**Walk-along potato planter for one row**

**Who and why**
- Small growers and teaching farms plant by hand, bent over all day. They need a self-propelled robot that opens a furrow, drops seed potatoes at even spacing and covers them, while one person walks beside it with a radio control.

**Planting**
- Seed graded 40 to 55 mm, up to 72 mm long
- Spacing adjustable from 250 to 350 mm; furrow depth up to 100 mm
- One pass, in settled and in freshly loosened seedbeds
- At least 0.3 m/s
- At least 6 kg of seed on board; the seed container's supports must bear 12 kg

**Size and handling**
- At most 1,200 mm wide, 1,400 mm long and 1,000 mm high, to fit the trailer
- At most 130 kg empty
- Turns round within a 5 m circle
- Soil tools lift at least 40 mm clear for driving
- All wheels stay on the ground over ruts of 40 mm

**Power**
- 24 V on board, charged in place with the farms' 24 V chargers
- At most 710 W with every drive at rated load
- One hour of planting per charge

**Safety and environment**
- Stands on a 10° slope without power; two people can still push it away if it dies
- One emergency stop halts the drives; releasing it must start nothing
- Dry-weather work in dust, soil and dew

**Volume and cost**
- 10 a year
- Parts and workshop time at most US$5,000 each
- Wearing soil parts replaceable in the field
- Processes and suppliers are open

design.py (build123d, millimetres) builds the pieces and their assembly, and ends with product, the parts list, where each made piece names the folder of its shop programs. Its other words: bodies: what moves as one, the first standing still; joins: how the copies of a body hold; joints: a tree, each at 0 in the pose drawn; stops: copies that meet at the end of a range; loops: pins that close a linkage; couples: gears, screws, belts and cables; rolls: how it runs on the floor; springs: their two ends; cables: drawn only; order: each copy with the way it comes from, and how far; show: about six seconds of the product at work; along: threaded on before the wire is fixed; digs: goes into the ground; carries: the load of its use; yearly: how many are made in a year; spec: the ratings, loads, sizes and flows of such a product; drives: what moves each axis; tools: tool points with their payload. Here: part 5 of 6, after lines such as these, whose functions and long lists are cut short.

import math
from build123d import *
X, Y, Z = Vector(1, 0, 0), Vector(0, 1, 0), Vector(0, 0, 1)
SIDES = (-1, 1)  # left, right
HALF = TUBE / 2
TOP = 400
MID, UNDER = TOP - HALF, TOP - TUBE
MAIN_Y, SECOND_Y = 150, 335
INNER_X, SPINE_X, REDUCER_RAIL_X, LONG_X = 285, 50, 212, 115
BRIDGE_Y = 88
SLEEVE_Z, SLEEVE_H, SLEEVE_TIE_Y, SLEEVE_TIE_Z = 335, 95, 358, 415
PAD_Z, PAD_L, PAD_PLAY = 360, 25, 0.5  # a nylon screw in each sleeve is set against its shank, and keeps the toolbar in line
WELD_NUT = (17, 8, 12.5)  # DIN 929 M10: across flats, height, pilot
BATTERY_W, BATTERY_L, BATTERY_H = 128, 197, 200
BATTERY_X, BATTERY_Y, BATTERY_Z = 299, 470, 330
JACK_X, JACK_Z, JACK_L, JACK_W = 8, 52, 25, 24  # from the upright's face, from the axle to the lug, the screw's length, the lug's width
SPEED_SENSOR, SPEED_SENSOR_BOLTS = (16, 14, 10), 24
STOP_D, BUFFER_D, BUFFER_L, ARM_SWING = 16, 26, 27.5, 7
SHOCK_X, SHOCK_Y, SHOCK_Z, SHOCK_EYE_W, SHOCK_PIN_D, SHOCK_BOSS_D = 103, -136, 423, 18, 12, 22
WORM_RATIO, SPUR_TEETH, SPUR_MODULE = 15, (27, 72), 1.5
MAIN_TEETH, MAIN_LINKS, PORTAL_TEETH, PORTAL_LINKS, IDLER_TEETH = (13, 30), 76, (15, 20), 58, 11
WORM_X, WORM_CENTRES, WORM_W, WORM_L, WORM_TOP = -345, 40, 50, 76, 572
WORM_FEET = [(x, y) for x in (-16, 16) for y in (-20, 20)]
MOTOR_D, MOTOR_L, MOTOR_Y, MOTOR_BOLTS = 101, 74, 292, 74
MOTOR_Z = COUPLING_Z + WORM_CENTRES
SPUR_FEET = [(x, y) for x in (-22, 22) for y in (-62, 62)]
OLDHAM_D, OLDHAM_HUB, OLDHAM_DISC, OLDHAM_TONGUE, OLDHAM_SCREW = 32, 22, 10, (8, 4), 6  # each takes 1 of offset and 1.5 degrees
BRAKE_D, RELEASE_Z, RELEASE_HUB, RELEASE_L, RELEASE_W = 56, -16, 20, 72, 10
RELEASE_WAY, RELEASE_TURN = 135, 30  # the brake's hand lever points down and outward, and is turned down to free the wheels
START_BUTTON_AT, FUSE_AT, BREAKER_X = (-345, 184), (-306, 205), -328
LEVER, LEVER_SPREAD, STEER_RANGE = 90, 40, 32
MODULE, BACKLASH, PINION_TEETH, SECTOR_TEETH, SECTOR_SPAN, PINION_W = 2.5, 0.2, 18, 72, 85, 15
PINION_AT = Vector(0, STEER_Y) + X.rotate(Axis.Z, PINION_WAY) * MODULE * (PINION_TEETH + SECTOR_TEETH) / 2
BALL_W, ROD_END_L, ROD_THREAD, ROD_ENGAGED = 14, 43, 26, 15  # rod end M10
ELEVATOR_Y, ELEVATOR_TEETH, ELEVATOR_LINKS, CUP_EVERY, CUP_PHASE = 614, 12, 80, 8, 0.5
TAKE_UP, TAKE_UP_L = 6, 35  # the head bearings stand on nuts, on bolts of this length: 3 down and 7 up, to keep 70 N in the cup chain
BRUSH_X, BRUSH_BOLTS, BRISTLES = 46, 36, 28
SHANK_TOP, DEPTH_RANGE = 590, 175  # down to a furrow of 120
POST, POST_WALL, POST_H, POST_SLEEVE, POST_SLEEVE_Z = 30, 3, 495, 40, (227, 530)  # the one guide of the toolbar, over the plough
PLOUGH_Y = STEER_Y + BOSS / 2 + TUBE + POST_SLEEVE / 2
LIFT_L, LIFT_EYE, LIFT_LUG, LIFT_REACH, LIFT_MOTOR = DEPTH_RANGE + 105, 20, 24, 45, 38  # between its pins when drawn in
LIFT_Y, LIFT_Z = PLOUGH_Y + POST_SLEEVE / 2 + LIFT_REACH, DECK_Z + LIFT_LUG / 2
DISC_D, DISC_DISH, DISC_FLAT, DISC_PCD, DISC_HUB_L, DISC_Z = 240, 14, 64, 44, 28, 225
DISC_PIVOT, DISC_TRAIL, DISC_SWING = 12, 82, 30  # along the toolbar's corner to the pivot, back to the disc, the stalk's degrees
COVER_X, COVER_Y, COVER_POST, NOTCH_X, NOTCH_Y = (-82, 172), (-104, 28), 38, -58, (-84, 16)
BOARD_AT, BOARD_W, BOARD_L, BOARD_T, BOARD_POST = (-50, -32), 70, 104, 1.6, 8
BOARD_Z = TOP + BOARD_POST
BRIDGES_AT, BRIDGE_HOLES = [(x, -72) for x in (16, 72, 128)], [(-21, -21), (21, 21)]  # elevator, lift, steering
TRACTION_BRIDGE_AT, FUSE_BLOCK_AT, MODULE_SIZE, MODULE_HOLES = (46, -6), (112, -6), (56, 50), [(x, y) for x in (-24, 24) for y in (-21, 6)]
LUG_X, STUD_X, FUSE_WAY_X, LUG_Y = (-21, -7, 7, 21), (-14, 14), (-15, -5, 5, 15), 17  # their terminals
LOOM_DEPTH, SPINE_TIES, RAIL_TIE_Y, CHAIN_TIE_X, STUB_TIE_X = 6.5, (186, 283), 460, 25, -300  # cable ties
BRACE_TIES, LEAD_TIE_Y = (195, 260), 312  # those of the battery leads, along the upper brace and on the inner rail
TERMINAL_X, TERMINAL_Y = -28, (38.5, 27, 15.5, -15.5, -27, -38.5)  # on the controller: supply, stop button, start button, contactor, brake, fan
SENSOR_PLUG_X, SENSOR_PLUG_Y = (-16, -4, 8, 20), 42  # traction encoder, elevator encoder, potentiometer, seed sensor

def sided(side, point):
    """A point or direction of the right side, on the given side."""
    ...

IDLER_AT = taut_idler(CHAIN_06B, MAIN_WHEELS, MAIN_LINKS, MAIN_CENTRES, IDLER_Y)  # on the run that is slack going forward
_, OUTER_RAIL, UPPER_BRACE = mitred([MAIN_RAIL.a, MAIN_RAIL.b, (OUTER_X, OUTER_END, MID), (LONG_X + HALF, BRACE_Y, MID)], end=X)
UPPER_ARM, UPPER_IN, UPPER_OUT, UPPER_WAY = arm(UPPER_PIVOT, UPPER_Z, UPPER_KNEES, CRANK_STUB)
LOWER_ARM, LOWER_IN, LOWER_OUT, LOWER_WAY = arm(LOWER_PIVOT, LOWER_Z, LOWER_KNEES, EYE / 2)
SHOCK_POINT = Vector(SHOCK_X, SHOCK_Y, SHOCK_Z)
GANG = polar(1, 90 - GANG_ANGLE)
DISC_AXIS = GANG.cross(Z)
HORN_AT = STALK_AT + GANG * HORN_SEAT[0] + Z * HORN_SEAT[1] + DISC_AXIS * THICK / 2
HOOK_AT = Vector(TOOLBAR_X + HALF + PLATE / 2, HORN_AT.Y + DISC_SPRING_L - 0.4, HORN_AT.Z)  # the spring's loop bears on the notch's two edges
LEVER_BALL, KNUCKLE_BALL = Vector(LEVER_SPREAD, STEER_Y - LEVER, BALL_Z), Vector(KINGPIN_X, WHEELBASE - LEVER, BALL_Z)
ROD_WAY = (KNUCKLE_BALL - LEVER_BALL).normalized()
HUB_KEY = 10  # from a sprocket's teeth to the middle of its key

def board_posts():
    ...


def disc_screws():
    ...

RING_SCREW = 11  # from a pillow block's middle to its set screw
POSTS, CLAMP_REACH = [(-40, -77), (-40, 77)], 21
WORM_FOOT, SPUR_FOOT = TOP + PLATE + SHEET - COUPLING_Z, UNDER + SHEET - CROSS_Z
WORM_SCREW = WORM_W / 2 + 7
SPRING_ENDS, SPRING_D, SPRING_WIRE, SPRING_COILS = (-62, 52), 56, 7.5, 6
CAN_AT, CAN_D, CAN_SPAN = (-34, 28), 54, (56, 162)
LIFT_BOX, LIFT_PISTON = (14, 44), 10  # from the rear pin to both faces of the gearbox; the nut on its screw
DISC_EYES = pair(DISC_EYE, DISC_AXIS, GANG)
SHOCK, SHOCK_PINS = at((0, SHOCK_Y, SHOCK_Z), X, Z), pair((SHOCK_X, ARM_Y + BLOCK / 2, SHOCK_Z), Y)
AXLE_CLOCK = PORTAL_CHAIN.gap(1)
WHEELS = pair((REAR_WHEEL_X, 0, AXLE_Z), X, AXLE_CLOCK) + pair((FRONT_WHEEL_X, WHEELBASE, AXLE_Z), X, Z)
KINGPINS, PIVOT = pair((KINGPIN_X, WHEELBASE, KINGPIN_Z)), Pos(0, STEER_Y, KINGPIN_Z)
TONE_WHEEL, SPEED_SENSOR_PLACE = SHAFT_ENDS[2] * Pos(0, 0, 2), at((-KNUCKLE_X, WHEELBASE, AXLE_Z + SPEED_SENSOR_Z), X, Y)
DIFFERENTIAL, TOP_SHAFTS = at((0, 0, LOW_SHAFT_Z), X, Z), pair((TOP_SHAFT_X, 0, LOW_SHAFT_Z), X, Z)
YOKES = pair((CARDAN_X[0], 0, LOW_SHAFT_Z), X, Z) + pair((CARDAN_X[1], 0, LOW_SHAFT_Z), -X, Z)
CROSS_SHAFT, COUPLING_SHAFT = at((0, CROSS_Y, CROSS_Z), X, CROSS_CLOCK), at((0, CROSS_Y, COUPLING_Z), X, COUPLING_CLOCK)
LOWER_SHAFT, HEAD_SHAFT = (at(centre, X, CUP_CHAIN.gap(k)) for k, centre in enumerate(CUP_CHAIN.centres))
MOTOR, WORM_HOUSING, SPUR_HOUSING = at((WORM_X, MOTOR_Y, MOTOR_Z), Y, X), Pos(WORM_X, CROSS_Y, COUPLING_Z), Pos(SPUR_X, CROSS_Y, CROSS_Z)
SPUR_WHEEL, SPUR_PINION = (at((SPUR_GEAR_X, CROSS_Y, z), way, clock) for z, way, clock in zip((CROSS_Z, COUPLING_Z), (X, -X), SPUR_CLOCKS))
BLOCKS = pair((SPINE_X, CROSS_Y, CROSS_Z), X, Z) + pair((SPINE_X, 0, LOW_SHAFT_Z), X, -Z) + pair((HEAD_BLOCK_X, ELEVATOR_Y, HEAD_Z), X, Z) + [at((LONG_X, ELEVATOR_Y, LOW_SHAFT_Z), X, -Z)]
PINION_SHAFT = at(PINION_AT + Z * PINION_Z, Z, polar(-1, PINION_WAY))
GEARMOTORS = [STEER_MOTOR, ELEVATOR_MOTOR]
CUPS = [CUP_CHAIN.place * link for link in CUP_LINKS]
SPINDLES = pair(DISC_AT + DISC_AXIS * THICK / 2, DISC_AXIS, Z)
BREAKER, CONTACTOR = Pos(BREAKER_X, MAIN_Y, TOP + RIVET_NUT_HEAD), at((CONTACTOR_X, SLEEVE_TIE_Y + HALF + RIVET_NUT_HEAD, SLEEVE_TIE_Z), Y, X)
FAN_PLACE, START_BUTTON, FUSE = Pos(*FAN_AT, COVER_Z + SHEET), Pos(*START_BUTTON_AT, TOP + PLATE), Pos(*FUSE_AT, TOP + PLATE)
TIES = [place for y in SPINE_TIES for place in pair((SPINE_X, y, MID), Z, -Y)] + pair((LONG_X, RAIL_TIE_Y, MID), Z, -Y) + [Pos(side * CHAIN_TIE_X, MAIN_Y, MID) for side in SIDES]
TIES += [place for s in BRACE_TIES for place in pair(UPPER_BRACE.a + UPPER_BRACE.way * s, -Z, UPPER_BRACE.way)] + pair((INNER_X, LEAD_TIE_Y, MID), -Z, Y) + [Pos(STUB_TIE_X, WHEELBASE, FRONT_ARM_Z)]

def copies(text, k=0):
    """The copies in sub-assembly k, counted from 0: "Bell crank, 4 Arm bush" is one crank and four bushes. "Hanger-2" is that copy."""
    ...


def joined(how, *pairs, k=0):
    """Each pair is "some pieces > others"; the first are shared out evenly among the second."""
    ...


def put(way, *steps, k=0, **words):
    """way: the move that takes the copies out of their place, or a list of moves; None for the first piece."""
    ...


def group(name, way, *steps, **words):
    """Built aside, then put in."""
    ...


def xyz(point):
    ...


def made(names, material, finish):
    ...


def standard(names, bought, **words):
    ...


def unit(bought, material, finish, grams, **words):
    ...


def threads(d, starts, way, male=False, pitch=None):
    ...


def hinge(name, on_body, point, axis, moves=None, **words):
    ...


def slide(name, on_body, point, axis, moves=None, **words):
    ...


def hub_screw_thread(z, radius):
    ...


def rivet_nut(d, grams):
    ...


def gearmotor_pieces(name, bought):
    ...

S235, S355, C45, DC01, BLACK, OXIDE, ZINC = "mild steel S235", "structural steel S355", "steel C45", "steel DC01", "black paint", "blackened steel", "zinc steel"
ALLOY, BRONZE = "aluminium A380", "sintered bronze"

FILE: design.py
TRACTION_MOTOR = "brushed DC motor 24 V 350 W 3000 rpm, 101 mm, with Hall encoder"
WORM_REDUCER, SPUR_REDUCER = "worm reducer 15:1, centres 40, hollow output 15, two starts, with spring-applied input brake 1 N m, 24 V 9 W, and latching hand release", "spur reducer 27:72, keyed shafts 15"
OLDHAM = "Oldham coupling 32 x 54, steel hubs and bronze disc, bores 15 with keyway 5, 35 N m, 70 N m peak"
STEERING_GEARMOTOR = "worm gear motor 24 V 60 W, 10 N m, 50 rpm, hollow shaft 15"
ELEVATOR_GEARMOTOR = "worm gear motor 24 V 60 W, 7 N m, 75 rpm, hollow shaft 15, with Hall encoder"
SHOCK_UNIT = "coil-over shock absorber, 206 between eyes, spring 47 N/mm, free length 132"
CARDAN, WHEEL, PILLOW_BLOCK = "telescopic cardan shaft 25 mm, bores 14", "wheel 11 x 4.00-5 with lug tyre, bore 20 with keyway", "pillow block KP002, bore 15"
IDLER_UNIT, ROD_END, DISC_HUB = "idler sprocket 06B-1, 11 teeth, on a ball bearing", "rod end bearing SI 10, female M10", "sealed disc hub, spindle M12, 4 x M6 on 44"
FAN_UNIT, POT = "axial fan 80 x 15 with potted brushless motor, 12 V 2 W, IP68", "potentiometer 10 k, flanged, sealed, shaft 6"
LIFT_UNIT = f"electric linear actuator 24 V 40 W, 750 N, 15 mm/s, stroke {DEPTH_RANGE}, self-locking, with end switches, potentiometer and manual override, IP65"
CLUTCH = "friction torque limiter with sprocket 081, 12 teeth, bore 15, keyway 5, set to slip at 3.5 N m"
NAMED_SIDES = list(zip((0, 1), SIDES, ("left", "right")))

PIECES = {
    **made("Main rail, Outer rail, Upper brace, Inner rail, Second rail, Shaft spine, Reducer rail, Bay spine, Bay rail, Bay brace, Bay cross tube, Bay tie, Bulkhead strut, "
           "Idler bridge, Shank sleeve, Sleeve tie, Long rail, Hopper post, Head post, Duct tie, Steering cross tube, Drop post, Front beam, Front arm, Front stub, Front stay, "
           "Lower brace, Guide sleeve, Guide tie, Mast, Portal tube, Lower arm root, Lower arm sweep, Lower arm tip, "
           "Toolbar back, Toolbar corner, Toolbar side, Toolbar nose, Toolbar tie, Plough beam, Bearing pad, Bulkhead block, Arm eye, Crank eye, Hanger, Pivot boss, Plough bar, "
           "Rear bulkhead, Front bulkhead, Bell crank, Upright, Upright cheek, Motor plate, Reducer plate, Idler bracket, Steering motor plate, Elevator motor plate, "
           "Head plate, Throat plate, Sensor bracket, Stop bracket, Jack lug, Lift lug, Battery keeper, Steering lever, Disc stalk, Spring hook, Plough wing, Left knuckle, Right knuckle, Hub housing", S235, BLACK),
    **made("Duct, Duct guide, Floor pan, Battery tray, Cover", DC01, BLACK),
    **made("Upper arm root, Upper arm sweep, Upper arm tip, Shank, Guide post, Steering sector, Kingpin, Steering pivot, Cup, Cup stem", S355, BLACK),
    **made("Plough, Share, Frog", "wear steel 450 HB", BLACK),
    **made("Covering disc", "alloy steel 42CrMo4", BLACK),  # hardened to 47 HRC
    **made("Rear axle, Front axle, Cross shaft, Lower shaft, Head shaft, Top shaft, Steering pinion", C45, OXIDE),
    **made("Coupling shaft", C45, ZINC),
    **made("Axle spacer, Stop spacer, Tie rod", S235, OXIDE),
    **made("Shock pin", "alloy steel 42CrMo4", OXIDE),
    **made("Pivot sleeve", "stainless steel 420", "steel"),
    **made("Reducer shim", DC01, OXIDE),
    **made("Tone wheel", DC01, ZINC),
    **made("Guide liner, Chain rail", "acetal (POM)", "black plastic"),
    **made("Hopper", "HDPE", "black plastic"),
    **made("Hood, Head guard", "PETG", "black plastic"),
    **made("Controller board", "FR4", "green plastic"),

    # Nuts on through bolts are lock nuts with nylon inserts; every screw that goes into a tapped hole, set screws too, takes medium threadlocker
    **standard("Hub screw, Motor screw, Block screw, Gearmotor screw, Hood screw", "ISO4762 M6x16", finish=OXIDE),
    **standard("Disc screw", "ISO4762 M6x12", finish=OXIDE),
    **standard("Reducer screw", "ISO4762 M6x20", finish=OXIDE),
    **standard("Shoe screw", "ISO4762 M6x25"),
    **standard("Lift screw", "ISO4762 M6x40"),
    **standard("Sensor screw", "ISO4762 M5x60"),
    **standard("Stop bracket screw", "ISO7380 M4x12", finish=OXIDE),
    **standard("Jack screw", f"ISO4026 M6x{JACK_L}"),
    **standard("Hopper screw", "ISO7380 M5x20"),
    **standard("Potentiometer screw, Fuse screw", "ISO4762 M4x8"),
    **standard("Switchgear screw", "ISO4762 M4x16"),
    **standard("Board screw", "ISO4762 M3x6"),
    **standard("Speed sensor screw", "ISO4762 M3x8"),
    **standard("Liner screw", "ISO4762 M4x5"),
    **standard("Rail screw", "ISO10642 M4x25"),
    **standard("Share bolt", "ISO4017 M6x25"),
    **standard("Take-up bolt", f"ISO4017 M6x{TAKE_UP_L}", finish=OXIDE),
    **standard("Stalk bolt", "ISO4017 M10x50", finish=OXIDE),
    **standard("Brush screw", "ISO4762 M4x10"),
    **standard("Shock screw", "ISO4762 M8x55", finish=OXIDE),
    **standard("Cover screw, Guard screw", "ISO7380 M4x8", finish=OXIDE),
    **standard("Fan screw", "ISO7380 M4x20"),
    **standard("End screw", "ISO4017 M8x16"),
    **standard("Idler bolt", "ISO4017 M8x35"),
    **standard("Rod bolt", "ISO4017 M10x35"),
    **standard("Ring screw, Pivot screw", "ISO4026 M4x5"),
    **standard("Sprocket screw, Gear screw", "ISO4026 M5x6"),
    **standard("Seed sensor stud", "STUD M3x10"),
    **standard("Seed sensor nut", "ISO10511 M3"),
    **standard("Fan nut", "CLINCH M4"),
    **standard("Shoe nut", "CLINCH M6"),
    **standard("Lift nut, Share nut", "ISO7040 M6"),
    **standard("Take-up lock nut", "ISO7040 M6", finish=OXIDE),
    **standard("Jack nut, Take-up nut", "ISO4035 M6"),
    **standard("Idler nut", "ISO7040 M8"),
    **standard("Pivot nut, Rod nut, Stalk nut", "ISO7040 M10", finish=OXIDE),
    **standard("Spindle nut", "ISO7040 M12"),
    **standard("Jam nut", "ISO4035 M10"),
    **standard("Pad jam nut", "ISO4035 M10", finish=OXIDE),
    **standard("Liner washer", "ISO7089 M4"),
    **standard("Hub washer, Hood washer, Reducer washer, Gearmotor washer, Take-up washer", "ISO7089 M6"),
    **standard("Shock washer, Idler washer", "ISO7089 M8"),
    **standard("Pivot washer, Rod washer, Stalk washer", "ISO7089 M10", finish=OXIDE),
    **standard("Cup rivet", "RIVET 3x7"),
    **standard("Board standoff", f"STANDOFF M3x{BOARD_POST}"),
    **standard("Cover standoff", f"STANDOFF M4x{COVER_POST}"),
    **standard("Bearing outer ring, Bearing inner ring", "BEARING 6204"),  # 2RS C3: a rubber seal on each side, and clearance for the tight axle
    "Pivot bolt": unit("hexagon bolt ISO 4014 M10 x 60, 8.8", C45, OXIDE, 48, threads=threads(10, [(0, 0, -34)], -Z * 26, True)),
    "End washer": unit("large or penny washer ISO7093 M8, 24 x 2, zinc steel", S235, ZINC, 6),
    "Hopper washer": unit("large or penny washer ISO7093 M5, 15 x 1, zinc steel", S235, ZINC, 1.2),
    "Hopper sleeve": unit("round spacer M5 x 4, bore 5.3, outside 8, steel", S235, ZINC, 0.9),
    "Sensor spacer": unit("round spacer M5 x 40, bore 5.3, outside 10, aluminium", "aluminium 6061-T6", "aluminium", 6),
    **dict.fromkeys(("Hopper nut", "Sensor nut"), rivet_nut(5, 2)),
    **dict.fromkeys(("Switchgear nut", "Rail nut"), rivet_nut(4, 1.4)),
    "Pad nut": unit("hexagon weld nut DIN 929 M10, plain steel", S235, BLACK, 10, threads=threads(10, [(0, 0, WELD_NUT[1])], -Z * WELD_NUT[1])),
    "Pad screw": unit(f"hexagon screw DIN 933 M10 x {PAD_L}, nylon", "PA6", "black plastic", 4, threads=threads(10, [(0, 0, 0)], -Z * PAD_L, True)),
    "Stop buffer": unit(f"polyurethane bush {STOP_D} x {BUFFER_D} x {BUFFER_L}, 90 Shore A", "TPU", "black rubber", 10),
    "Disc spring": unit("extension spring with loops, wire 1.8, outside 18, 1.5 N/mm, initial tension 12 N, free length 61", "spring steel", OXIDE, 20),
    "Yoke pin": unit("slotted spring pin ISO 8752 5 x 24, heavy duty, 17.54 kN", "spring steel", OXIDE, 2.2),
    "Cable tie": unit("black nylon cable tie 4.8 x 200, drawn round a rail", "PA6", "black plastic", 1),
    "Arm bush": unit("flanged composite bush ISO 3547 16 x 18 x 12, flange 24 x 1, steel-backed PTFE, dry running", DC01, "steel", 6),
    "Hanger bush": unit("flanged sintered bush 15 x 21 x 15, flange 27 x 3", BRONZE, "bronze", 22),
    "Pivot bush": unit("flanged sintered bush 18 x 24 x 18, flange 30 x 3", BRONZE, "bronze", 29),
    "Axle key": unit("parallel key DIN6885 A 6 x 6 x 20, steel C45", C45, "steel", 5),
    **dict.fromkeys(("Sprocket key", "Gear key"), unit("parallel key DIN6885 A 5 x 5 x 20, steel C45", C45, "steel", 3.7)),
    "Top shaft circlip": unit("external retaining ring for shaft 15, DIN 471", "spring steel", OXIDE, 1),
    "Pivot circlip": unit("external retaining ring for shaft 18, DIN 471", "spring steel", OXIDE, 1),

    "Motor stator": unit(TRACTION_MOTOR, ALLOY, "aluminium", 900, threads=threads(6, [(side * MOTOR_BOLTS / 2, 0, 0) for side in SIDES], Z * 12)),
    "Motor can": unit(TRACTION_MOTOR, S235, BLACK, 700),
    "Motor rotor": unit(TRACTION_MOTOR, C45, "steel", 1000),
    "Worm housing": unit(WORM_REDUCER, ALLOY, BLACK, 1100, threads=threads(6, [(x, y, WORM_FOOT) for x, y in WORM_FEET], Z * 14)),
    "Brake": unit(WORM_REDUCER, S235, BLACK, 330),
    "Brake lever": unit(WORM_REDUCER, S235, BLACK, 35),
    "Worm": unit(WORM_REDUCER, "case-hardening steel 16MnCr5", "steel", 160),
    "Worm wheel": unit(WORM_REDUCER, "phosphor bronze", OXIDE, 600, threads=hub_screw_thread(WORM_SCREW, 12.5)),
    "Spur housing": unit(SPUR_REDUCER, ALLOY, BLACK, 1100, threads=threads(6, [(x, y, SPUR_FOOT) for x, y in SPUR_FEET], Z * 14)),
    "Spur pinion": unit(SPUR_REDUCER, C45, OXIDE, 260),
    "Spur wheel": unit(SPUR_REDUCER, C45, OXIDE, 1100),
    "Coupling hub": unit(OLDHAM, C45, OXIDE, 108, threads=hub_screw_thread(OLDHAM_HUB - OLDHAM_SCREW, OLDHAM_D / 2)),
    "Coupling disc": unit(OLDHAM, "phosphor bronze", "bronze", 50),
    **gearmotor_pieces("Steering motor", STEERING_GEARMOTOR),
    **gearmotor_pieces("Elevator motor", ELEVATOR_GEARMOTOR),
    "Lift housing": unit(LIFT_UNIT, ALLOY, BLACK, 800),
    "Lift rod": unit(LIFT_UNIT, "stainless steel 304", "steel", 360),
    "Differential": unit("limited-slip bevel differential, enclosed, with sprocket 06B-1, 30 teeth, and shafts 15", C45, OXIDE, 1500),
    "Cardan yoke": unit(CARDAN, C45, OXIDE, 62),
    "Cardan cross": unit(CARDAN, C45, OXIDE, 15),
    "Cardan sleeve": unit(CARDAN, C45, OXIDE, 120),
    "Cardan bar": unit(CARDAN, C45, OXIDE, 85),
    "Drive sprocket": unit("sprocket 06B-1, 13 teeth, bore 15, keyway 5", C45, OXIDE, 110, threads=hub_screw_thread(HUB_KEY + 4, 14)),
    "Top sprocket": unit("sprocket 06B-1, 15 teeth, bore 15, keyway 5", C45, OXIDE, 150, threads=hub_screw_thread(HUB_KEY + 4, 16)),
    "Hub sprocket": unit("sprocket 06B-1, 20 teeth, bore 20, keyway 6", C45, OXIDE, 290),
    "Elevator sprocket": unit("sprocket 081, 12 teeth, bore 15, keyway 5", C45, OXIDE, 140, threads=hub_screw_thread(HUB_KEY + 4, 16)),
    "Slip clutch": unit(CLUTCH, C45, OXIDE, 160, threads=hub_screw_thread(HUB_KEY + 4, 14)),
    "Clutch sprocket": unit(CLUTCH, C45, OXIDE, 28),
    "Idler sprocket": unit(IDLER_UNIT, C45, OXIDE, 30),
    "Idler ring": unit(IDLER_UNIT, "bearing steel 100Cr6", "steel", 15),
    "Main chain": unit(f"roller chain 06B-1, simplex, {MAIN_LINKS} pitches", C45, OXIDE, 300),
    "Portal chain": unit(f"roller chain 06B-1, simplex, {PORTAL_LINKS} pitches", C45, OXIDE, 230),
    "Cup chain": unit(f"roller chain 081, {ELEVATOR_LINKS} pitches, upright M2 attachments on both sides at every {CUP_EVERY}th", C45, OXIDE, 360),
    "Pillow block": unit(PILLOW_BLOCK, "zinc", BLACK, 95),
    "Pillow ring": unit(PILLOW_BLOCK, "bearing steel 100Cr6", OXIDE, 45, threads=threads(4, [(12, 0, RING_SCREW)], -X * 4.5)),
    "Shock body": unit(SHOCK_UNIT, "aluminium 6061-T6", "aluminium", 330),
    "Shock rod": unit(SHOCK_UNIT, C45, OXIDE, 200),
    "Shock spring": unit(SHOCK_UNIT, "spring steel", "chrome", 340),
    "Rim": unit(WHEEL, DC01, "#a01c1c paint", 1100),
    "Tyre": unit(WHEEL, "rubber", "black rubber", 1500),
    "Rod end": unit(ROD_END, C45, ZINC, 58, threads=threads(10, [(ROD_END_L, 0, 0)], -X * 20)),
    "Rod end ball": unit(ROD_END, "bearing steel 100Cr6", "steel", 17),
    "Disc spindle": unit(DISC_HUB, C45, ZINC, 70, threads=threads(12, [(0, 0, -3)], -Z * 21, True)),
    "Disc hub": unit(DISC_HUB, "cast iron", BLACK, 230, threads=threads(6, [p + Z * DISC_HUB_L for p in disc_screws()], -Z * 10)),
    "Throat brush": unit(f"strip brush 66 long, nylon bristles {BRISTLES}", "PA6", "black plastic", 10),

    "Battery": unit("lead-acid battery 12 V 35 Ah, JIS B20, with base ledges", "PP", "#2a2c30 plastic", 9800),
    "Battery clamp": unit("battery post clamp for JIS B posts", "brass CW617N", "dark grey paint", 35),
    "Fused clamp": unit("battery post clamp for JIS B posts, with 60 A cube fuse and insulating boot", "brass CW617N", "dark grey paint", 55),
    "Battery shoe": unit("battery hold-down clamp for a 10.5 base ledge, 80 long, for M6", "PA6", "black plastic", 15),
    "Breaker": unit("switchable thermal circuit breaker 40 A 32 V, surface mount", "bakelite", "black plastic", 35),
    "Contactor": unit("sealed contactor 80 A, coil 24 V", "PA6", "black plastic", 110),

    "Fuse holder": unit("sealed fuse holder with 5 A fuse", "PA6", "black plastic", 20),
    "Fuse block": unit("mini blade fuse block 32 V 100 A, two M5 studs, 4 ways with minus bar and sealed lid, fuses 10 A, 5 A, 10 A", "PA6", "black plastic", 70),
    "Stop button": unit("emergency stop button 22 mm, mushroom 40, twist release, 1 NC, 24 V 6 A, IP65", "PA6", "#b01818 plastic", 55, threads=threads(22, [(0, 0, 0)], -Z * 14, True, 1.5)),
    "Stop button nut": unit("panel nut M22 x 1.5", "PA6", "black plastic", 2, threads=threads(22, [(0, 0, 0)], Z * 6, False, 1.5)),
    "Start button": unit("push button 16 mm, 1 NO, IP65", "PA6", "white plastic", 12, threads=threads(16, [(0, 0, 0)], -Z * 12, True, 1)),
    "Start button nut": unit("panel nut M16 x 1", "PA6", "black plastic", 1, threads=threads(16, [(0, 0, 0)], Z * 4, False, 1)),
    "Motor bridge": unit("H-bridge module 30 V 10 A, PWM and direction inputs, current sense output, potted, IP67", "FR4", "dark blue plastic", 80),
    "Traction bridge": unit("H-bridge module 30 V 40 A, PWM and direction inputs, current limit 35 A, M4 lug terminals, potted, IP67", "FR4", "dark blue plastic", 110),
    "Radio receiver": unit("waterproof radio receiver 2.4 GHz, 6 channels, 5 V, IP67", "ABS", "black plastic", 15),
    "Signal grommet": unit("EPDM grommet strip for 2 mm sheet, 90 long", "rubber", "black rubber", 2),
    "Power grommet": unit("EPDM grommet strip for 2 mm sheet, 184 long", "rubber", "black rubber", 4),
    "Seed sensor": unit("infrared reflex sensor 5 V, sealed", "ABS", "black plastic", 12),
    "Speed sensor": unit("Hall gear-tooth sensor 5 V, flanged, IP67", "PBT-GF30", "black plastic", 10),
    "Potentiometer": unit(POT, "PBT-GF30", "black plastic", 18),
    "Potentiometer shaft": unit(POT, "stainless steel 304", "steel", 5),
    "Fan frame": unit(FAN_UNIT, "PBT-GF30", "black plastic", 40),
    "Fan rotor": unit(FAN_UNIT, "PBT-GF30", "#34363a plastic", 20),
}

ROLLING = "2 Bearing inner ring, Axle spacer, Rim, Tyre, Axle key"
COUPLINGS = [f"Coupling hub-{k}, Coupling disc-{k}, Coupling hub-{k + 2}" for k in (1, 2)]
HUB = "Hub housing, 4 Hub washer, 4 Hub screw, 2 Bearing outer ring"
BODIES = {
    "frame": [],
    "motor": copies("Motor rotor, Worm"),
    "brake release": copies("Brake lever"),
    "coupling shaft": copies(f"Coupling shaft, Worm wheel, Spur pinion, {COUPLINGS[1]}, Gear key-2, Gear key-3, Gear screw-2, Gear screw-3, Gear screw-7"),
    "cross shaft": copies(f"Cross shaft, Spur wheel, {COUPLINGS[0]}, Drive sprocket, Gear key, Gear screw, Gear screw-6, Sprocket key-3, Sprocket screw-3, 2 Pillow ring, 2 Ring screw"),
    "idler": copies("Idler sprocket"),
    "differential": copies("Differential, 2 Cardan yoke, 2 Yoke pin") + copies("2 Pillow ring, 2 Ring screw", 1),
    "shock rod": copies("Shock rod, Shock spring"),
    "shock body": copies("Shock body"),
    "steering": copies("Steering pivot, Steering lever, Steering sector, Pivot circlip, Pivot screw, Potentiometer shaft") + [name for k in (0, 2) for name in copies("Rod end ball, Rod washer, Rod bolt, Rod nut", k)],
    "pinion": copies("Steering pinion, Steering motor output, Gear key-4, Gear screw-4"),
    "elevator": copies("Lower shaft, Slip clutch, Clutch sprocket, Elevator motor output, Gear key-5, Gear screw-5, Sprocket key-4, Sprocket screw-4, Pillow ring-7, Ring screw-7"),
    "head shaft": copies("Head shaft, Elevator sprocket, Sprocket key-5, Sprocket screw-5") + copies("2 Pillow ring, 2 Ring screw", 2),
    "toolbar": copies("Toolbar back, 2 Toolbar corner, 2 Toolbar side, 2 Toolbar nose, Toolbar tie, Plough beam, Plough bar, Plough, Share, 2 Frog, 2 Share bolt, 2 Share nut, 2 Plough wing, 2 Shank, Guide post, "
                      "Lift rod, Lift lug-3, Lift lug-4, Lift screw-2, Lift nut-2, 2 Spring hook, 2 Disc spring")
    + copies("2 Jack lug, 2 Jack screw, 2 Jack nut", 1) + copies("2 Arm eye", 3) + copies("4 Arm bush", 4),
    "fan": copies("Fan rotor"),
}
JOINTS = [
    hinge("cross shaft", "frame", CROSS_SHAFT.position, -X),
    hinge("coupling shaft", "frame", COUPLING_SHAFT.position, -X),
    hinge("motor", "frame", MOTOR.position, Y),
    hinge("brake release", "frame", MOTOR.position, Y, range=[-RELEASE_TURN, 0], holds_by=["Brake lever-1", "Brake-1"]),
    hinge("idler", "frame", IDLER_AT, -X),
    hinge("differential", "frame", DIFFERENTIAL.position, -X),
    hinge("steering", "frame", PIVOT.position, Z, range=[-STEER_RANGE, STEER_RANGE]),
    hinge("pinion", "frame", PINION_SHAFT.position, Z),
    hinge("elevator", "frame", LOWER_SHAFT.position, -X),
    hinge("head shaft", "frame", HEAD_SHAFT.position, -X),
    hinge("fan", "frame", FAN_PLACE.position, Z),
    slide("depth", "frame", (0, PLOUGH_Y, POST_SLEEVE_Z[0]), Z, "toolbar", range=[-DEPTH_RANGE, 0]),
]
LOOPS = [{"between": ["shock body", "right upper arm"], "at": xyz(SHOCK_POINT), "axis": xyz(Y)}]
COUPLES = [
    {"follows": "coupling shaft", "drive": "cross shaft", "ratio": -SPUR_TEETH[1] / SPUR_TEETH[0], "between": ["Spur pinion-1", "Spur wheel-1"], "unit": True},
    {"follows": "motor", "drive": "coupling shaft", "ratio": WORM_RATIO, "between": ["Worm-1", "Worm wheel-1"], "unit": True},
    {"follows": "differential", "drive": "cross shaft", "between": ["Differential-1", "Drive sprocket-1"], "belt": "Main chain-1"},
    {"follows": "idler", "drive": "cross shaft", "between": ["Idler sprocket-1", "Drive sprocket-1"], "belt": "Main chain-1"},
    {"follows": "pinion", "drive": "steering", "ratio": -SECTOR_TEETH / PINION_TEETH, "between": ["Steering pinion-1", "Steering sector-1"]},
    {"follows": "head shaft", "drive": "elevator", "between": ["Elevator sprocket-1", "Clutch sprocket-1"], "belt": "Cup chain-1"},
]
SPRINGS = [{"copy": "Shock spring-1", "from": ["shock rod", [SPRING_ENDS[0], SHOCK_Y, SHOCK_Z]], "to": ["shock body", [SPRING_ENDS[1], SHOCK_Y, SHOCK_Z]]}]
STOPS = [{"joint": "depth", "at": end, "between": ["Lift rod-1", "Lift housing-1"]} for end in (0, -DEPTH_RANGE)]
STOPS += [{"joint": "brake release", "at": end, "between": ["Brake lever-1", "Brake-1"]} for end in (0, -RELEASE_TURN)]
STOPS += [{"joint": "steering", "at": way * STEER_RANGE, "between": ["Steering lever-1", "Guide sleeve-1"]} for way in SIDES]
JOINS = joined(  # MIG fillets; TIG stitches on sheet
    "weld", "2 Outer rail, 2 Inner rail, 2 Shaft spine, Reducer rail, 2 Bay spine, 2 Bay brace > Main rail", "2 Upper brace, 2 Drop post, 2 Battery tray > Outer rail-1, Outer rail-2, Outer rail-1, Outer rail-2, Outer rail-1, Outer rail-2",
    "2 Inner rail, 2 Shaft spine, Reducer rail, 2 Shank sleeve, Reducer plate > Second rail", "2 Bay rail, 2 Bay spine, 2 Bulkhead strut, Floor pan > Bay cross tube",
    "2 Bay rail, 2 Bulkhead strut, Bulkhead block > Rear bulkhead", "2 Bay spine > Idler bridge", "Idler bracket > Idler bridge", "2 Shank sleeve > Sleeve tie",
    "2 Long rail, Mast > Throat plate", "Mast > Duct guide", "2 Pad nut > 2 Shank sleeve", f"{len(CUPS)} Cup > {len(CUPS)} Cup stem",
    "2 Long rail > Steering cross tube", "2 Long rail, Front beam, 2 Lower brace > Front bulkhead", "2 Front arm > Front beam",
    "4 Duct tie, 2 Head plate, Duct guide > Duct", "Pivot boss-3, Guide sleeve > Steering cross tube", "Steering motor plate > Upper brace-2",
    "2 Lower brace, Guide sleeve > Guide tie", "2 Lift lug > Guide sleeve", "2 Battery keeper > 2 Battery tray",
    "Steering motor plate, Bearing pad-3 > Long rail-2", "Elevator motor plate > Long rail", "Outer rail, Inner rail > Motor plate", "Main rail, Reducer rail > Reducer plate", "2 Bay tie > Floor pan",
    "Steering lever, Steering sector > Steering pivot", "2 Kingpin > Left knuckle, Right knuckle",
    "2 Toolbar corner, 2 Shank > Toolbar back", "2 Toolbar side > Toolbar tie", "2 Toolbar nose, Plough bar, Plough beam, 2 Frog > Plough",
    "Plough bar, Guide post, Lift lug-3, Lift lug-4 > Plough beam")
JOINS += joined("press", "6 Pivot bush > 3 Pivot boss", "4 Hanger bush > 4 Hanger", "8 Bearing inner ring > 2 Rear axle, 2 Front axle",
                f"{len(board_posts())} Board standoff, 4 Cover standoff > Floor pan", "2 Shoe nut > 2 Battery tray", "4 Yoke pin > 4 Cardan yoke",
                "4 Fan nut > Cover", "2 Seed sensor stud > Duct")
JOINS += joined("crimp", "2 Hopper nut > 2 Hopper post", "4 Switchgear nut > Main rail, Sleeve tie", "2 Sensor nut > Steering cross tube", "3 Rail nut > Mast")
JOINS += joined("tie", "15 Cable tie > 2 Shaft spine, 2 Shaft spine, 2 Long rail, Main rail, Main rail, 2 Upper brace, 2 Upper brace, 2 Inner rail, Front stub")
JOINS += joined("snap", "2 Top shaft circlip > 2 Top shaft", "Pivot circlip > Steering pivot") + joined("stake", f"{2 * len(CUPS)} Cup rivet > Cup chain")
JOINS += joined("rests", "2 Battery > 2 Battery tray")  # held down by the keeper and the shoe
JOINS += joined("clamp", "2 Battery clamp > 2 Battery", "2 Fused clamp > 2 Battery", "Signal grommet, Power grommet > Cover")
JOINS += joined("glue", "Radio receiver > Floor pan")  # on adhesive foam tape

for k, side, name in NAMED_SIDES:
    BODIES |= {
        f"{name} upper arm": copies("Bell crank, Crank eye, Upper arm root, Upper arm sweep, Upper arm tip, 4 Arm bush, Shock pin, Shock washer, Shock screw", k) + copies("Arm eye", k + 4),
        f"{name} lower arm": copies("Lower arm root, Lower arm sweep, Lower arm tip, 2 Arm eye", k) + copies("4 Arm bush", k + 2),
        f"{name} upright": copies(f"Upright, 2 Upright cheek, Portal tube, 2 Hanger, 2 Hanger bush, Portal chain, Jack lug, Jack screw, Jack nut, {HUB}", k)
        + copies("2 Pivot sleeve", k + 2) + copies("2 Pivot bolt, 2 Pivot washer, 2 Pivot nut", k + 3),
        f"{name} rear wheel": copies(f"Rear axle, Hub sprocket, End washer, End screw, {ROLLING}", k) + copies("Axle spacer, Axle key, End washer, End screw", k + 4),
        f"{name} top shaft": copies("Top shaft, Top shaft circlip, Top sprocket, Sprocket key, Sprocket screw", k) + copies("Cardan yoke, Yoke pin", k + 2),
        f"{name} inner cross": copies("Cardan cross", k),
        f"{name} cardan sleeve": copies("Cardan sleeve", k),
        f"{name} cardan bar": copies("Cardan bar", k),
        f"{name} outer cross": copies("Cardan cross", k + 2),
        f"{name} knuckle": copies(f"{name.title()} knuckle-1, Kingpin", k) + copies(HUB, k + 2) + copies("End washer, End screw", k + 8) + copies("Rod end ball, Rod washer, Rod bolt, Rod nut", 2 * k + 1),
        f"{name} front wheel": copies("Front axle", k) + copies(f"End washer, End screw, {ROLLING}", k + 2) + copies("End washer, End screw", k + 6),
        f"{name} tie rod": copies("Tie rod, 2 Rod end, 2 Jam nut", k),
        f"{name} disc stalk": copies("Disc stalk, Stalk bolt, Stalk washer, Stalk nut, Disc spindle, Spindle nut", k) + copies("Pivot sleeve", k + 8),
        f"{name} disc": copies("Disc hub, Covering disc, 4 Disc screw", k),
    }
    inner_cross, outer_cross = YOKES[k].position, YOKES[k + 2].position
    JOINTS += [
        hinge(f"{name} upper arm", "frame", sided(side, UPPER_IN), -Y * side, range=[-ARM_SWING, ARM_SWING]),
        hinge(f"{name} upright", f"{name} upper arm", sided(side, UPPER_OUT), Y),
        hinge(f"{name} lower arm", "frame", sided(side, LOWER_IN), Y),
        hinge(f"{name} inner cross", "differential", inner_cross, Z),
        hinge(f"{name} cardan sleeve", f"{name} inner cross", inner_cross, Y),
        slide(f"{name} cardan bar", f"{name} cardan sleeve", inner_cross, X * side, range=[-12, 12]),
        hinge(f"{name} top shaft", f"{name} upright", outer_cross, -X),
        hinge(f"{name} outer cross", f"{name} top shaft", outer_cross, Z),
        hinge(f"{name} rear wheel", f"{name} upright", WHEELS[k].position, -X),
        hinge(f"{name} kingpin", "frame", KINGPINS[k].position, Z, f"{name} knuckle"),
        hinge(f"{name} tie rod", "steering", sided(side, LEVER_BALL), Z),
        hinge(f"{name} front wheel", f"{name} knuckle", WHEELS[k + 2].position, -X),
        hinge(f"{name} disc stalk", "toolbar", DISC_EYES[k].position, sided(side, DISC_AXIS) * -side, range=[0, DISC_SWING], after={"depth": -50}),  # only soil lifts it
        hinge(f"{name} disc", f"{name} disc stalk", SPINDLES[k].position, sided(side, DISC_AXIS)),
    ]
    LOOPS += [{"between": [f"{name} lower arm", f"{name} upright"], "at": xyz(sided(side, LOWER_OUT)), "axis": xyz(Y)},
              *[{"between": [f"{name} cardan bar", f"{name} outer cross"], "at": xyz(outer_cross + Y * ear * 10), "type": "ball"} for ear in SIDES],  # the cross's two journals
              {"between": [f"{name} tie rod", f"{name} knuckle"], "at": xyz(sided(side, KNUCKLE_BALL)), "type": "ball"}]
    COUPLES += [{"follows": f"{name} rear wheel", "drive": f"{name} top shaft", "between": copies("Hub sprocket, Top sprocket", k), "belt": f"Portal chain-{k + 1}"}]
    STOPS += [{"joint": f"{name} upper arm", "at": way * ARM_SWING, "between": copies("Bell crank, Stop buffer", k)} for way in SIDES]
    STOPS += [{"joint": f"{name} disc stalk", "at": end, "between": copies(f"Disc stalk, {stop}-{k + 3}", k)} for end, stop in ((0, "Jack screw"), (DISC_SWING, "Jack lug"))]
    SPRINGS += [{"copy": f"Disc spring-{k + 1}", "from": [f"{name} disc stalk", xyz(sided(side, HORN_AT))], "to": ["toolbar", xyz(sided(side, HOOK_AT))]}]
    JOINS += joined(
        "weld", "Upper brace, Shank sleeve, Hopper post, Head post > Long rail", "Bay brace, Bay tie > Bay rail", "Bay tie, Bearing pad > Bay spine", "Inner rail > Battery tray",
        f"Head plate, Duct tie-{k + 1}, Duct tie-{k + 3} > Head post", "Front arm, Pivot boss > Front stub", "Drop post, Pivot boss > Front stay", f"Battery tray, Lower brace > Drop post-{k + 3}",
        "Crank eye > Bell crank", "Bell crank, Upper arm sweep > Upper arm root", f"Upper arm sweep, Arm eye-{k + 5} > Upper arm tip", "2 Arm eye > Lower arm root, Lower arm tip", "Lower arm root, Lower arm tip > Lower arm sweep",
        "2 Upright cheek, Portal tube, Jack lug > Upright", "2 Hanger > Portal tube", f"Hanger-{2 * k + 2} > Upright", f"Toolbar side, Arm eye-{k + 7}, Jack lug-{k + 3} > Toolbar corner",
        "Toolbar side, Plough wing > Toolbar nose", "Spring hook > Toolbar side", k=k)
    JOINS += joined("press", f"4 Arm bush > Crank eye, Arm eye-{k + 5}", k=k) + joined("press", f"4 Arm bush > Arm eye-{2 * k + 1}, Arm eye-{2 * k + 2}", k=k + 2) + joined("press", f"2 Arm bush > Arm eye-{k + 7}", k=k + 8)
BODIES["left front wheel"] += copies("Tone wheel")
BODIES["left knuckle"] += copies("Speed sensor, 2 Speed sensor screw")
JOINTS += [hinge("shock rod", "left upper arm", sided(-1, SHOCK_POINT), Y), slide("shock body", "shock rod", SHOCK.position, X, range=[-14, 14])]


def hub_steps(k, out):
    """A hub with its bearings and axle; the housing's flange comes from outboard."""
    axle = f"Rear axle-{k + 1}" if k < 2 else f"Front axle-{k - 1}"
    return (put(None, "Hub housing", k=k) + put(-out * 60, f"Bearing outer ring-{2 * k + 1}, Bearing inner ring-{2 * k + 1}") + put(out * 70, "Axle spacer", k=k)
            + put(out * 60, f"Bearing outer ring-{2 * k + 2}, Bearing inner ring-{2 * k + 2}") + put(out * 150, axle) + put(way_of(WHEELS[k]) * 40, "Axle key", k=k))


def way_of(place, local=X):
    return (place * Pos(local)).position - place.position


def pillow_steps(k, way):
    return put(way, "Pillow block, Pillow ring", k=k) + put(way_of(BLOCKS[k]) * 40, "Ring screw", k=k)


def sprocket_steps(k, place, sprocket):
    return put(way_of(place) * 40, "Sprocket key", k=k) + put(X * 220, sprocket) + put(way_of(place, -X) * 50, "Sprocket screw", k=k)


def disc_steps(k, side):
    """A stalk on its pivot, with its stop screw and spring, and then its disc."""
    out, ahead = sided(side, DISC_AXIS), sided(side, GANG)
    return (put(out * 40, f"Arm bush-{2 * k + 17}") + put(-out * 40, f"Arm bush-{2 * k + 18}") + put(out * 60, f"Pivot sleeve-{k + 9}", "Disc stalk", "Stalk bolt", k=k)
            + put(-out * 40, "Stalk washer", "Stalk nut", k=k) + put(ahead * 40, "Jack screw", "Jack nut", k=k + 2) + put(-Z * 40, "Disc spring", k=k)
            + put(out * 60, "Disc spindle, Disc hub", "Covering disc", "4 Disc screw", k=k) + put([-out * 19, -Z * 140], "Spindle nut", k=k))


ORDER = put(None, "Main rail") + put(Z * 120, "2 Outer rail, 2 Inner rail, 2 Shaft spine, Reducer rail, 2 Bay spine, 2 Bay brace", "Second rail, Bay cross tube", "2 Bay rail, 2 Shank sleeve",
                                     "2 Bay tie, Sleeve tie, 2 Long rail", "2 Upper brace, Steering cross tube")
ORDER += put(Y * 60, "Front bulkhead") + put(-Y * 60, "Rear bulkhead", "Bulkhead block")
ORDER += put(-Z * 260, "2 Bulkhead strut, Idler bridge, 3 Bearing pad, Reducer plate, Steering motor plate, Elevator motor plate, 2 Battery tray, Front beam", "4 Drop post, 2 Front arm", "2 Front stub", "3 Pivot boss", "2 Front stay, 2 Lower brace", "Guide tie")
ORDER += group("pan", Z * 100, put(None, "Floor pan"), put(-Z * 60, f"{len(board_posts())} Board standoff, 4 Cover standoff"))
ORDER += put(-Z * 100, "Idler bracket, 2 Shoe nut")
ORDER += put(Z * 560, "Motor plate, Throat plate, 2 Hopper post, 2 Head post, 2 Battery keeper, Guide sleeve, Duct", "Duct guide, 2 Lift lug", "Mast, 4 Duct tie", "2 Head plate")
ORDER += put(-X * 40, "Pad nut-1") + put(X * 40, "Pad nut-2") + put(-Y * 40, "3 Rail nut") + put(-Z * 60, "Guide liner-1", "4 Take-up bolt") + put(Z * 60, "Guide liner-2")
ORDER += [step for k, side, _ in NAMED_SIDES for step in put(X * side * 40, *[f"{piece}-{k + 1}, {piece}-{k + 3}" for piece in ("Liner washer", "Liner screw")])]
ORDER += put(-X * 20, "2 Seed sensor stud") + put(Z * 40, "2 Switchgear nut, 2 Sensor nut") + put(Y * 40, "2 Switchgear nut", k=1) + put(X * 40, "Hopper nut-1") + put(-X * 40, "Hopper nut-2")
ORDER += put(-Z * 120, "Pivot bush-1, Pivot bush-3, Pivot bush-5") + put(Z * 150, "Pivot bush-2, Pivot bush-4, Pivot bush-6")
for k, side, name in NAMED_SIDES:
    upper, lower, face = sided(side, UPPER_WAY), sided(side, LOWER_WAY), -Y * side * 40
    ORDER += group(f"{name} upper arm", -Y * 180, put(None, "Bell crank", k=k), put(face, "Crank eye", k=k), put(upper * 60, "Upper arm root", "Upper arm sweep", "Upper arm tip", f"Arm eye-{k + 5}", k=k),
                   *[put(face * way, f"Arm bush-{4 * k + n}, Arm bush-{4 * k + n + 2}") for n, way in ((1, 1), (2, -1))], put(face, f"Pivot sleeve-{k + 1}, Pivot sleeve-{2 * k + 5}"))
    ORDER += group(f"{name} lower arm", -Y * 180, put(None, "Arm eye", k=2 * k), put(lower * 60, "Lower arm root", "Lower arm sweep", "Lower arm tip", f"Arm eye-{2 * k + 2}", k=k),
                   *[put(face * way, f"Arm bush-{4 * k + n}, Arm bush-{4 * k + n + 2}") for n, way in ((9, 1), (10, -1))], put(face, f"Pivot sleeve-{k + 3}, Pivot sleeve-{2 * k + 6}"))
ORDER += put(-Y * 80, "2 Stop spacer", "2 Stop buffer", "Rear bulkhead-2", "6 Pivot bolt") + put(Y * 40, "6 Pivot washer", "6 Pivot nut")
ORDER += group("shock", Z * 120, put(None, "Shock body, Shock rod, Shock spring"), put(-Y * 60, "2 Shock pin")) + put(Y * 80, "2 Shock washer", "2 Shock screw")
ORDER += group("differential", -Z * 340, put(None, "Differential"), pillow_steps(2, -X * 60), pillow_steps(3, X * 60)) + put(-Z * 60, "4 Block screw", k=1)
for k, side, name in NAMED_SIDES:
    out = X * side
    ORDER += group(f"{name} upright", out * 160, put(None, "Upright", k=k), put(-out * 60, "2 Upright cheek, Portal tube", k=k), put(-Y * 60, "2 Hanger", k=k), put(out * 40, "Jack lug", k=k),
                   put([out * 20, Y * 60], "Hanger bush", k=2 * k), put([-out * 20, Y * 60], "Hanger bush", k=2 * k + 1))
    ORDER += put(Y * 80, "2 Pivot bolt", k=k + 3) + put(-Y * 40, "2 Pivot washer", "2 Pivot nut", k=k + 3)
    ORDER += group(f"{name} rear hub", out * 120, hub_steps(k, out)) + put(-out * 40, "4 Hub washer", "4 Hub screw", k=k) + put(-out * 70, "Axle spacer", k=k + 4) + put([AXLE_CLOCK * 10, -out * 60], "Axle key", k=k + 4)
    ORDER += put(-out * 60, "Hub sprocket", "End washer", "End screw", k=k) + put(Z * 60, "Jack screw", "Jack nut", k=k)
    ORDER += put([out * 18, -Z * 60], f"Cardan yoke-{k + 1}, Cardan cross-{k + 1}, Cardan sleeve-{k + 1}, Cardan bar-{k + 1}, Cardan cross-{k + 3}, Cardan yoke-{k + 3}") + put(-Z * 60, "Yoke pin", k=k)
    ORDER += put(Y * 80, "Top sprocket", k=k) + put(out * 200, "Top shaft", k=k) + put(Z * 12, "Sprocket key", k=k, aside={f"Top sprocket-{k + 1}": xyz(-out * 30)})
    ORDER += put([-Z * 30, Y * 100, -Z * 320], "Top shaft circlip, Sprocket screw", k=k) + put(-Z * 60, "Yoke pin", k=k + 2) + put(None, "Portal chain", k=k, in_place="threaded")
    ORDER += group(f"{name} knuckle", -Z * 240, put(None, f"{name.title()} knuckle"), put(Z * 40, "Kingpin", k=k), group(f"{name} front hub", out * 120, hub_steps(k + 2, out)),
                   put(-out * 40, "4 Hub washer, End washer", "4 Hub screw", k=k + 2), put(X * 40, "Tone wheel, Speed sensor", "2 Speed sensor screw") * (side < 0), put(-out * 40, "End screw", k=k + 2))
    ORDER += put(Z * 80, "End washer", "End screw", k=k + 8)
ORDER += group("steering motor", [-Z * 10, -X * 12, -Z * 240], put(None, "Steering pinion"), put(way_of(PINION_SHAFT) * 40, "Gear key-4"), put(Z * 80, "Steering motor case, Steering motor output"), put([way_of(PINION_SHAFT, -X) * 20, -Z * 50], "Gear screw-4"),
               turn={"at": xyz(PINION_AT), "axis": xyz(Z), "angle": -33})
ORDER += group("lower shaft", -Z * 340, put(None, "Lower shaft"), sprocket_steps(3, LOWER_SHAFT, "Slip clutch, Clutch sprocket"), pillow_steps(6, X * 80), put(way_of(LOWER_SHAFT) * 40, "Gear key-5"),
               put(-X * 160, "Elevator motor case, Elevator motor output"), put(way_of(LOWER_SHAFT, -X) * 80, "Gear screw-5"))
ORDER += put(-X * 60, "3 Gearmotor screw", k=1) + put(-Z * 60, "Block screw-9, Block screw-10")
ORDER += group("steering pivot", -Z * 340, put(None, "Steering pivot"), put(Z * 140, "Steering sector"), put(-Z * 30, "Steering lever")) + put(-X * 40, "Pivot circlip")
ORDER += put(Z * 100, "3 Gearmotor washer", "3 Gearmotor screw, 2 Sensor spacer", "Sensor bracket", "2 Sensor screw", "Potentiometer, Potentiometer shaft", "2 Potentiometer screw") + put(X * 40, "Pivot screw") + put([Z * 5, -Y * 50, -Z * 260], "4 Rod washer")
for k, side, name in NAMED_SIDES:
    rod = sided(side, ROD_WAY)
    ORDER += group(f"{name} tie rod", [Z * 2, -Y * 50, -Z * 260], put(None, "Tie rod", k=k), *[put(rod * way * 50, "Jam nut", "Rod end, Rod end ball", k=2 * k + n) for n, way in ((0, -1), (1, 1))])
    ORDER += put(-Z * 60, "2 Rod bolt", k=k) + put([Z * 13, Vector(side * 70, 30), -Z * 300], "Rod nut", k=2 * k) + put([Z * 13, -Y * 50, -Z * 300], "Rod nut", k=2 * k + 1)
ORDER += group("idler", [-X * 21, -Z * 100], put(None, "Idler sprocket, Idler ring"), put(-X * 45, "Idler bolt")) + put([X * 15, -Z * 100], "Idler washer", "Idler nut")
ORDER += put(Z * 80, "Start button, Breaker, Fuse holder, 4 Reducer shim", "2 Switchgear screw, Fuse screw") + put(-Z * 60, "Start button nut")
ORDER += put(Z * 120, "Contactor") + put(Y * 40, "2 Switchgear screw", k=1)
ORDER += group("cross shaft", Z * 200, put(None, "Cross shaft"), sprocket_steps(2, CROSS_SHAFT, "Drive sprocket"), pillow_steps(0, -X * 200), pillow_steps(1, X * 200), put(way_of(CROSS_SHAFT) * 40, "Gear key"),
               put(-X * 60, COUPLINGS[0]), put(way_of(CROSS_SHAFT, -X) * 80, "Gear screw"), put(-X * 120, "Spur housing, Spur wheel, Spur pinion", COUPLINGS[1]),
               put(way_of(SPUR_WHEEL, -X) * 80, "Gear screw-6"), put(way_of(SPUR_PINION, -X) * 80, "Gear screw-7"))
ORDER += put(Z * 80, "4 Block screw") + put(-Z * 60, "4 Reducer washer", "4 Reducer screw", k=1)
ORDER += group("coupling shaft", -X * 120, put(None, "Coupling shaft"), put(Z * 40, "Gear key-2, Gear key-3"))
ORDER += put(-X * 120, "Worm housing, Brake, Brake lever, Worm, Worm wheel") + put(-Z * 60, "4 Reducer washer", "4 Reducer screw", "Gear screw-2, Gear screw-3") + put(Y * 60, "Motor stator, Motor can, Motor rotor") + put(-Y * 120, "2 Motor screw")
ORDER += put(None, "Main chain", in_place="threaded")
ORDER += put([Z * 1, -Y * 36, Z * 500], "Hopper") + [step for k, side, _ in NAMED_SIDES for step in put(-X * side * 40, "Hopper sleeve", "Hopper washer", "Hopper screw", k=k)]
ORDER += put([-Y * 2, Z * 420], "Chain rail") + put(-Y * 40, "3 Rail screw") + put(Z * 60, "4 Take-up nut")
ORDER += group("head shaft", Z * 120, put(None, "Head shaft"), sprocket_steps(4, HEAD_SHAFT, "Elevator sprocket"), pillow_steps(4, -X * 80), pillow_steps(5, X * 80)) + put(Z * 80, "4 Take-up washer", "4 Take-up lock nut")
ORDER += put([Z * 2, Y * 150], "Hood") + put(Z * 120, "2 Hood washer", "2 Hood screw") + put(None, "Cup chain", in_place="threaded")
for k, place in enumerate(CUPS):
    way = [Z * 50] * (k == 0) + [way_of(place, Y) * 11, Z * 500 if k < 5 else -Z * 600]
    ORDER += group(f"cup {k + 1}", way, put(None, "Cup stem", k=k), put(way_of(place) * 20, "Cup", k=k)) + put([X * 12, way[-1] if k else -Z * 600], "2 Cup rivet", k=k)
ORDER += put(-Z * 160, "2 Throat brush", "4 Brush screw")
ORDER += put(X * 40, "Seed sensor", "2 Seed sensor nut") + put(Z * 80, "Stop bracket", "2 Stop bracket screw, Stop button") + put(-Z * 60, "Stop button nut")
ORDER += put(Z * 200, "Head guard", "2 Guard screw, Stop bracket screw-3, Stop bracket screw-4")
ORDER += put([-Z * 26, X * 42, Z * 400], "Lift housing, Lift rod") + put(X * 60, "Lift screw") + put(-X * 30, "Lift nut")
ORDER += group("toolbar", -Z * 620, put(None, "Toolbar back"), put(Z * 60, "2 Toolbar corner", "2 Toolbar side", "2 Toolbar nose, Toolbar tie, 2 Shank"),
               put(-Z * 220, "Plough, 2 Spring hook, Jack lug-3, Jack lug-4", "Plough bar, 2 Frog, 2 Plough wing"), put(Z * 60, "Plough beam, Arm eye-7, Arm eye-8", "Guide post, Lift lug-3, Lift lug-4"),
               put(Y * 100, "Share"), put(X * 40, "2 Share bolt"), put(-X * 40, "2 Share nut"), *[disc_steps(k, side) for k, side, _ in NAMED_SIDES])
ORDER += [step for k, side, _ in NAMED_SIDES for step in group(f"pad screw {k + 1}", X * side * 40, put(None, "Pad screw", k=k), put(-X * side * 40, "Pad jam nut", k=k))]
ORDER += put(X * 60, "Lift screw-2") + put(-X * 30, "Lift nut-2")
for k, side, name in NAMED_SIDES:
    for wheel in (k, k + 2):
        ORDER += put(X * side * 140, "Rim, Tyre", k=wheel) + put(X * side * 60, "End washer", "End screw", k=wheel + 4)
ORDER += put(Z * 80, "Controller board, 3 Motor bridge, Traction bridge, Fuse block, Radio receiver", f"{len(board_posts())} Board screw")
ORDER += group("cover", Z * 80, put(None, "Cover"), put(-Z * 40, "4 Fan nut, Signal grommet, Power grommet")) + put(Z * 80, "4 Cover screw, Fan frame, Fan rotor", "4 Fan screw")
ORDER += put(None, f"{len(TIES)} Cable tie", in_place="tied")
for k, side, name in NAMED_SIDES:
    ORDER += put([-X * side * 7, Z * 260], "Battery", k=k) + put([Z * 60, -X * side * 8, Z * 200], "Battery shoe", k=k)
ORDER += put(Z * 260, "2 Shoe screw", "2 Battery clamp, 2 Fused clamp")


def cable(d, colour, leaves, *points, enters, bodies=()):
    """leaves and enters: its directions at its two ends. bodies: those that its first points move with."""
    points = [Vector(p) for p in points]
    ways = [leaves, *((b - a).normalized() + (c - b).normalized() for a, b, c in zip(points, points[1:], points[2:])), enters]
    return {"d": d, "finish": f"{colour} rubber", "through": [[body, xyz(p), xyz(way.normalized())] for body, p, way in zip([*bodies, *["frame"] * len(points)], points, ways)]}


def on_board(x, y, z=5):
    return Vector(BOARD_AT[0] + x, BOARD_AT[1] + y, BOARD_Z + z)


def bridge_terminal(k, x):
    return Vector(BRIDGES_AT[k][0] + x, BRIDGES_AT[k][1] + 25, BOARD_Z + 6)


def to_bridge(k, lane):
    """Through the cover's front wall, and back between the front modules to the motor terminals of bridge k."""
    return (lane, COVER_Y[1] + 4, BOARD_Z), (lane, 0, BOARD_Z), (lane, -30, BOARD_Z + 2), bridge_terminal(k, 5)


def stud(module, x, z=9):
    return Vector(module[0] + x, module[1] + LUG_Y, BOARD_Z + z)


def to_stud(module, x):
    """Through the cover's front wall to a cable lug."""
    return (module[0] + x, COVER_Y[1] + 4, BOARD_Z + 6), stud(module, x, 8) + Y * 3


def fuse_way(k, pole):
    """The plus screw, 0, or the minus screw, 1, of a way of the fuse block."""
    return Vector(FUSE_BLOCK_AT[0] + FUSE_WAY_X[k], FUSE_BLOCK_AT[1] - 10 * (1 + pole), BOARD_Z + 8)


def branch(k, pole):
    """From the fuse block to the supply terminals of bridge k."""
    start, end = fuse_way(k, pole), bridge_terminal(k, -18 + 7 * pole)
    lane = Vector(0, -37 - 3 * pole, 429 - 3 * k)
    between = [lane + X * (start.X - 14), lane + X * (end.X + 14)] if start.X - end.X > 30 else []
    return start, start + Vector(-1, -7, 10 + 3 * (1 - pole)), *between, end + Vector(1, 8, 4), end


def along_spine(side, lane):
    """From the second rail back under the shaft spine, then up beside the bay spine; lane: how far outboard of the spine's middle."""
    x = SPINE_X + lane
    return [sided(side, point) for point in (*[(x, y, LOOM_Z) for y in (312, 292, 180, 170)], (x + 8, MAIN_Y - 5, LOOM_Z - 8), (x + 23, BRIDGE_Y + 25, LOOM_Z - 3), (x + 23, BRIDGE_Y - 20, 406))]


def along_rail(side, lane):
    """Back under the long rail, and inboard round the sleeve."""
    x = LONG_X + lane
    return [sided(side, point) for point in (*[(x, RAIL_TIE_Y + y, LOOM_Z) for y in (16, 8, -10, -30)], (x - 32, 392, LOOM_Z), (x - 48, SLEEVE_TIE_Y - 4, LOOM_Z))]


def from_motor(lane):
    """From the traction motor down to the inner rail, and in under the main rail."""
    return (-278 + 4 * lane, 325, 490), (-264 + 4 * lane, 300, 405), (-267 + 5 * lane, 235, LOOM_Z - 4), (-235, 162 + 5 * lane, LOOM_Z - 6), (-110, 149 + 5 * lane, LOOM_Z - 6)


def over_chain(y):
    """Tied close under the main rail, where the main chain passes below."""
    return [(x, y, LOOM_Z) for x in (-60, -CHAIN_TIE_X - 8, CHAIN_TIE_X + 5, CHAIN_TIE_X + 12)]


def to_plug(k):
    plug = on_board(SENSOR_PLUG_X[k], SENSOR_PLUG_Y + 9)
    return plug + Y * 18, plug


def to_terminal(k, pole=0):
    end = on_board(TERMINAL_X - 4, TERMINAL_Y[k] + 2.5 * pole)
    return end + Vector(-16 - 3 * k, 6, -5), end


def down_inner_rail(side):
    """From a battery's rear post through the tie on the inner rail."""
    x = INNER_X - 6.5
    return [sided(side, point) for point in ((CLAMP_X, CLAMP_Y[0], CLAMP_Z), (CLAMP_X - 4, 350, 505), (CLAMP_X + 4, 354, 440), (x - 3, 336, TIED_Z + 3), (x, LEAD_TIE_Y + 6, TIED_Z), (x, LEAD_TIE_Y - 20, TIED_Z), (x - 1, 235, TIED_Z), (x - 1, 215, TIED_Z + 0.5))]


LOOM_Z, TIED_Z, CLAMP_X, CLAMP_Z = UNDER - LOOM_DEPTH / 2, TOP + LOOM_DEPTH / 2, BATTERY_X + POSTS[0][0], BATTERY_Z + BATTERY_H + 7.5
CLAMP_Y = (BATTERY_Y + POSTS[0][1] - CLAMP_REACH, BATTERY_Y + POSTS[1][1] + CLAMP_REACH)
STEER_LEAD, ELEVATOR_LEAD = ((place * Pos(CAN_SPAN[1], *CAN_AT)).position for place in GEARMOTORS)
MOTOR_LEAD, BRAKE_LEAD = Vector(WORM_X + MOTOR_D / 2, MOTOR_Y + 50, MOTOR_Z), Vector(WORM_X + BRAKE_D / 2, MOTOR_Y - 14, MOTOR_Z)
LIFT_LEAD = Vector(22, LIFT_Y + LIFT_MOTOR / 2, LIFT_Z + LIFT_L - sum(LIFT_BOX) / 2)
SPEED_LEAD = [(SPEED_SENSOR_PLACE * Pos(0, SPEED_SENSOR[1] / 2 + rise, SPEED_SENSOR[2] / 2)).position for rise in (0, 25, 55)]
CONTACTOR_LEAD = (CONTACTOR * Pos(0, 13, 20)).position
SERIES_LINK = [(CLAMP_X, CLAMP_Y[1], CLAMP_Z), (CLAMP_X, CLAMP_Y[1] + 26, 505), (272, 632, 435), *[UPPER_BRACE.a + UPPER_BRACE.way * s + Z * (TIED_Z - MID) for s in (BRACE_TIES[0] - 15, *BRACE_TIES, 310)], (90, 768, TIED_Z)]
# Rails. 24 V, 35 Ah: two batteries in series, each with a 60 A fuse on its plus post; 6 mm2 through the 40 A breaker, which is the main
#   switch, and the contactor to the fuse block's studs, and on to the traction bridge. Traction motor: 19 A, 35 A peak, 2 x 4 mm2.
# 24 V, fused ways of 1.5 mm2 to bridges 1 to 3: elevator motor, 4 A, 8 A peak; lift, 1.7 A, 3 A peak; steering motor, 4 A, 8 A peak.
#   The controller reads their currents, and stops a motor that stalls.
# 24 V, 0.8 A: from the breaker through the 5 A fuse to the controller's J1, and on through the stop button (J2). Pressed, it takes the
#   supply from the controller, the contactor's coil (J4, 0.15 A, Q1) and the brake's (J5, 0.38 A, Q2), and the brake closes. Released,
#   it starts nothing until the start button (J3) is pressed. The brake is closed too whenever the robot stands.
# 12 V, 1 A: the controller's converter U1, for the fan (J6). Both converters take up to 42 V, so they bear the batteries' charging voltage.
# 5 V, 1 A: its converter U2, from 24 V, which loses 0.25 W at the 0.2 A that is drawn: the Nano, on its 5 V pin, the traction and elevator
#   encoders (J7, J8), the steering potentiometer (J9), the seed sensor (J10), the lift's potentiometer (J11), the bridges' logic
#   (J12 to J15), the radio receiver (J16) and the front wheel's speed sensor (J17). That sensor times the elevator, so that the tubers
#   keep their spacing when the rear wheels slip, and none drops while the robot stands.
# The controller is varnished, the bridges, fan and receiver are potted, and the pan drains.
CABLES = [
    cable(5.5, "black", Y, *[sided(-1, p) for p in SERIES_LINK], *SERIES_LINK[::-1], enters=-Y),
    cable(5.5, "red", -Y, *down_inner_rail(-1), (-281, 180, 416), (-298, 156, 445), (BREAKER * Pos(8, 0, 22)).position, enters=-Z),
    cable(5.5, "black", -Y, (BREAKER_X, MAIN_Y - HALF, TOP + 11), (-326, 118, 392), (-305, 136, 370), (-245, 143, 371), (-110, 143.5, 372), *over_chain(143.5), (62, 158, 368), (78, 230, 372), (80, 335, 372), (80, 372, 380), CONTACTOR_LEAD + X * 8, enters=Z),
    cable(5.5, "black", -Z, CONTACTOR_LEAD - X * 6, (66, 372, 384), (70, 335, 375), (70, 290, 385), (70, 205, 397), (72, MAIN_Y, 405), (94, 70, 410), *to_stud(FUSE_BLOCK_AT, STUD_X[0]), enters=-Y),
    cable(5.5, "black", -Y, *down_inner_rail(1), (272, MAIN_Y - 14, TIED_Z), (205, 68, TIED_Z), (150, 60, 408), *to_stud(FUSE_BLOCK_AT, STUD_X[1]), enters=-Y),
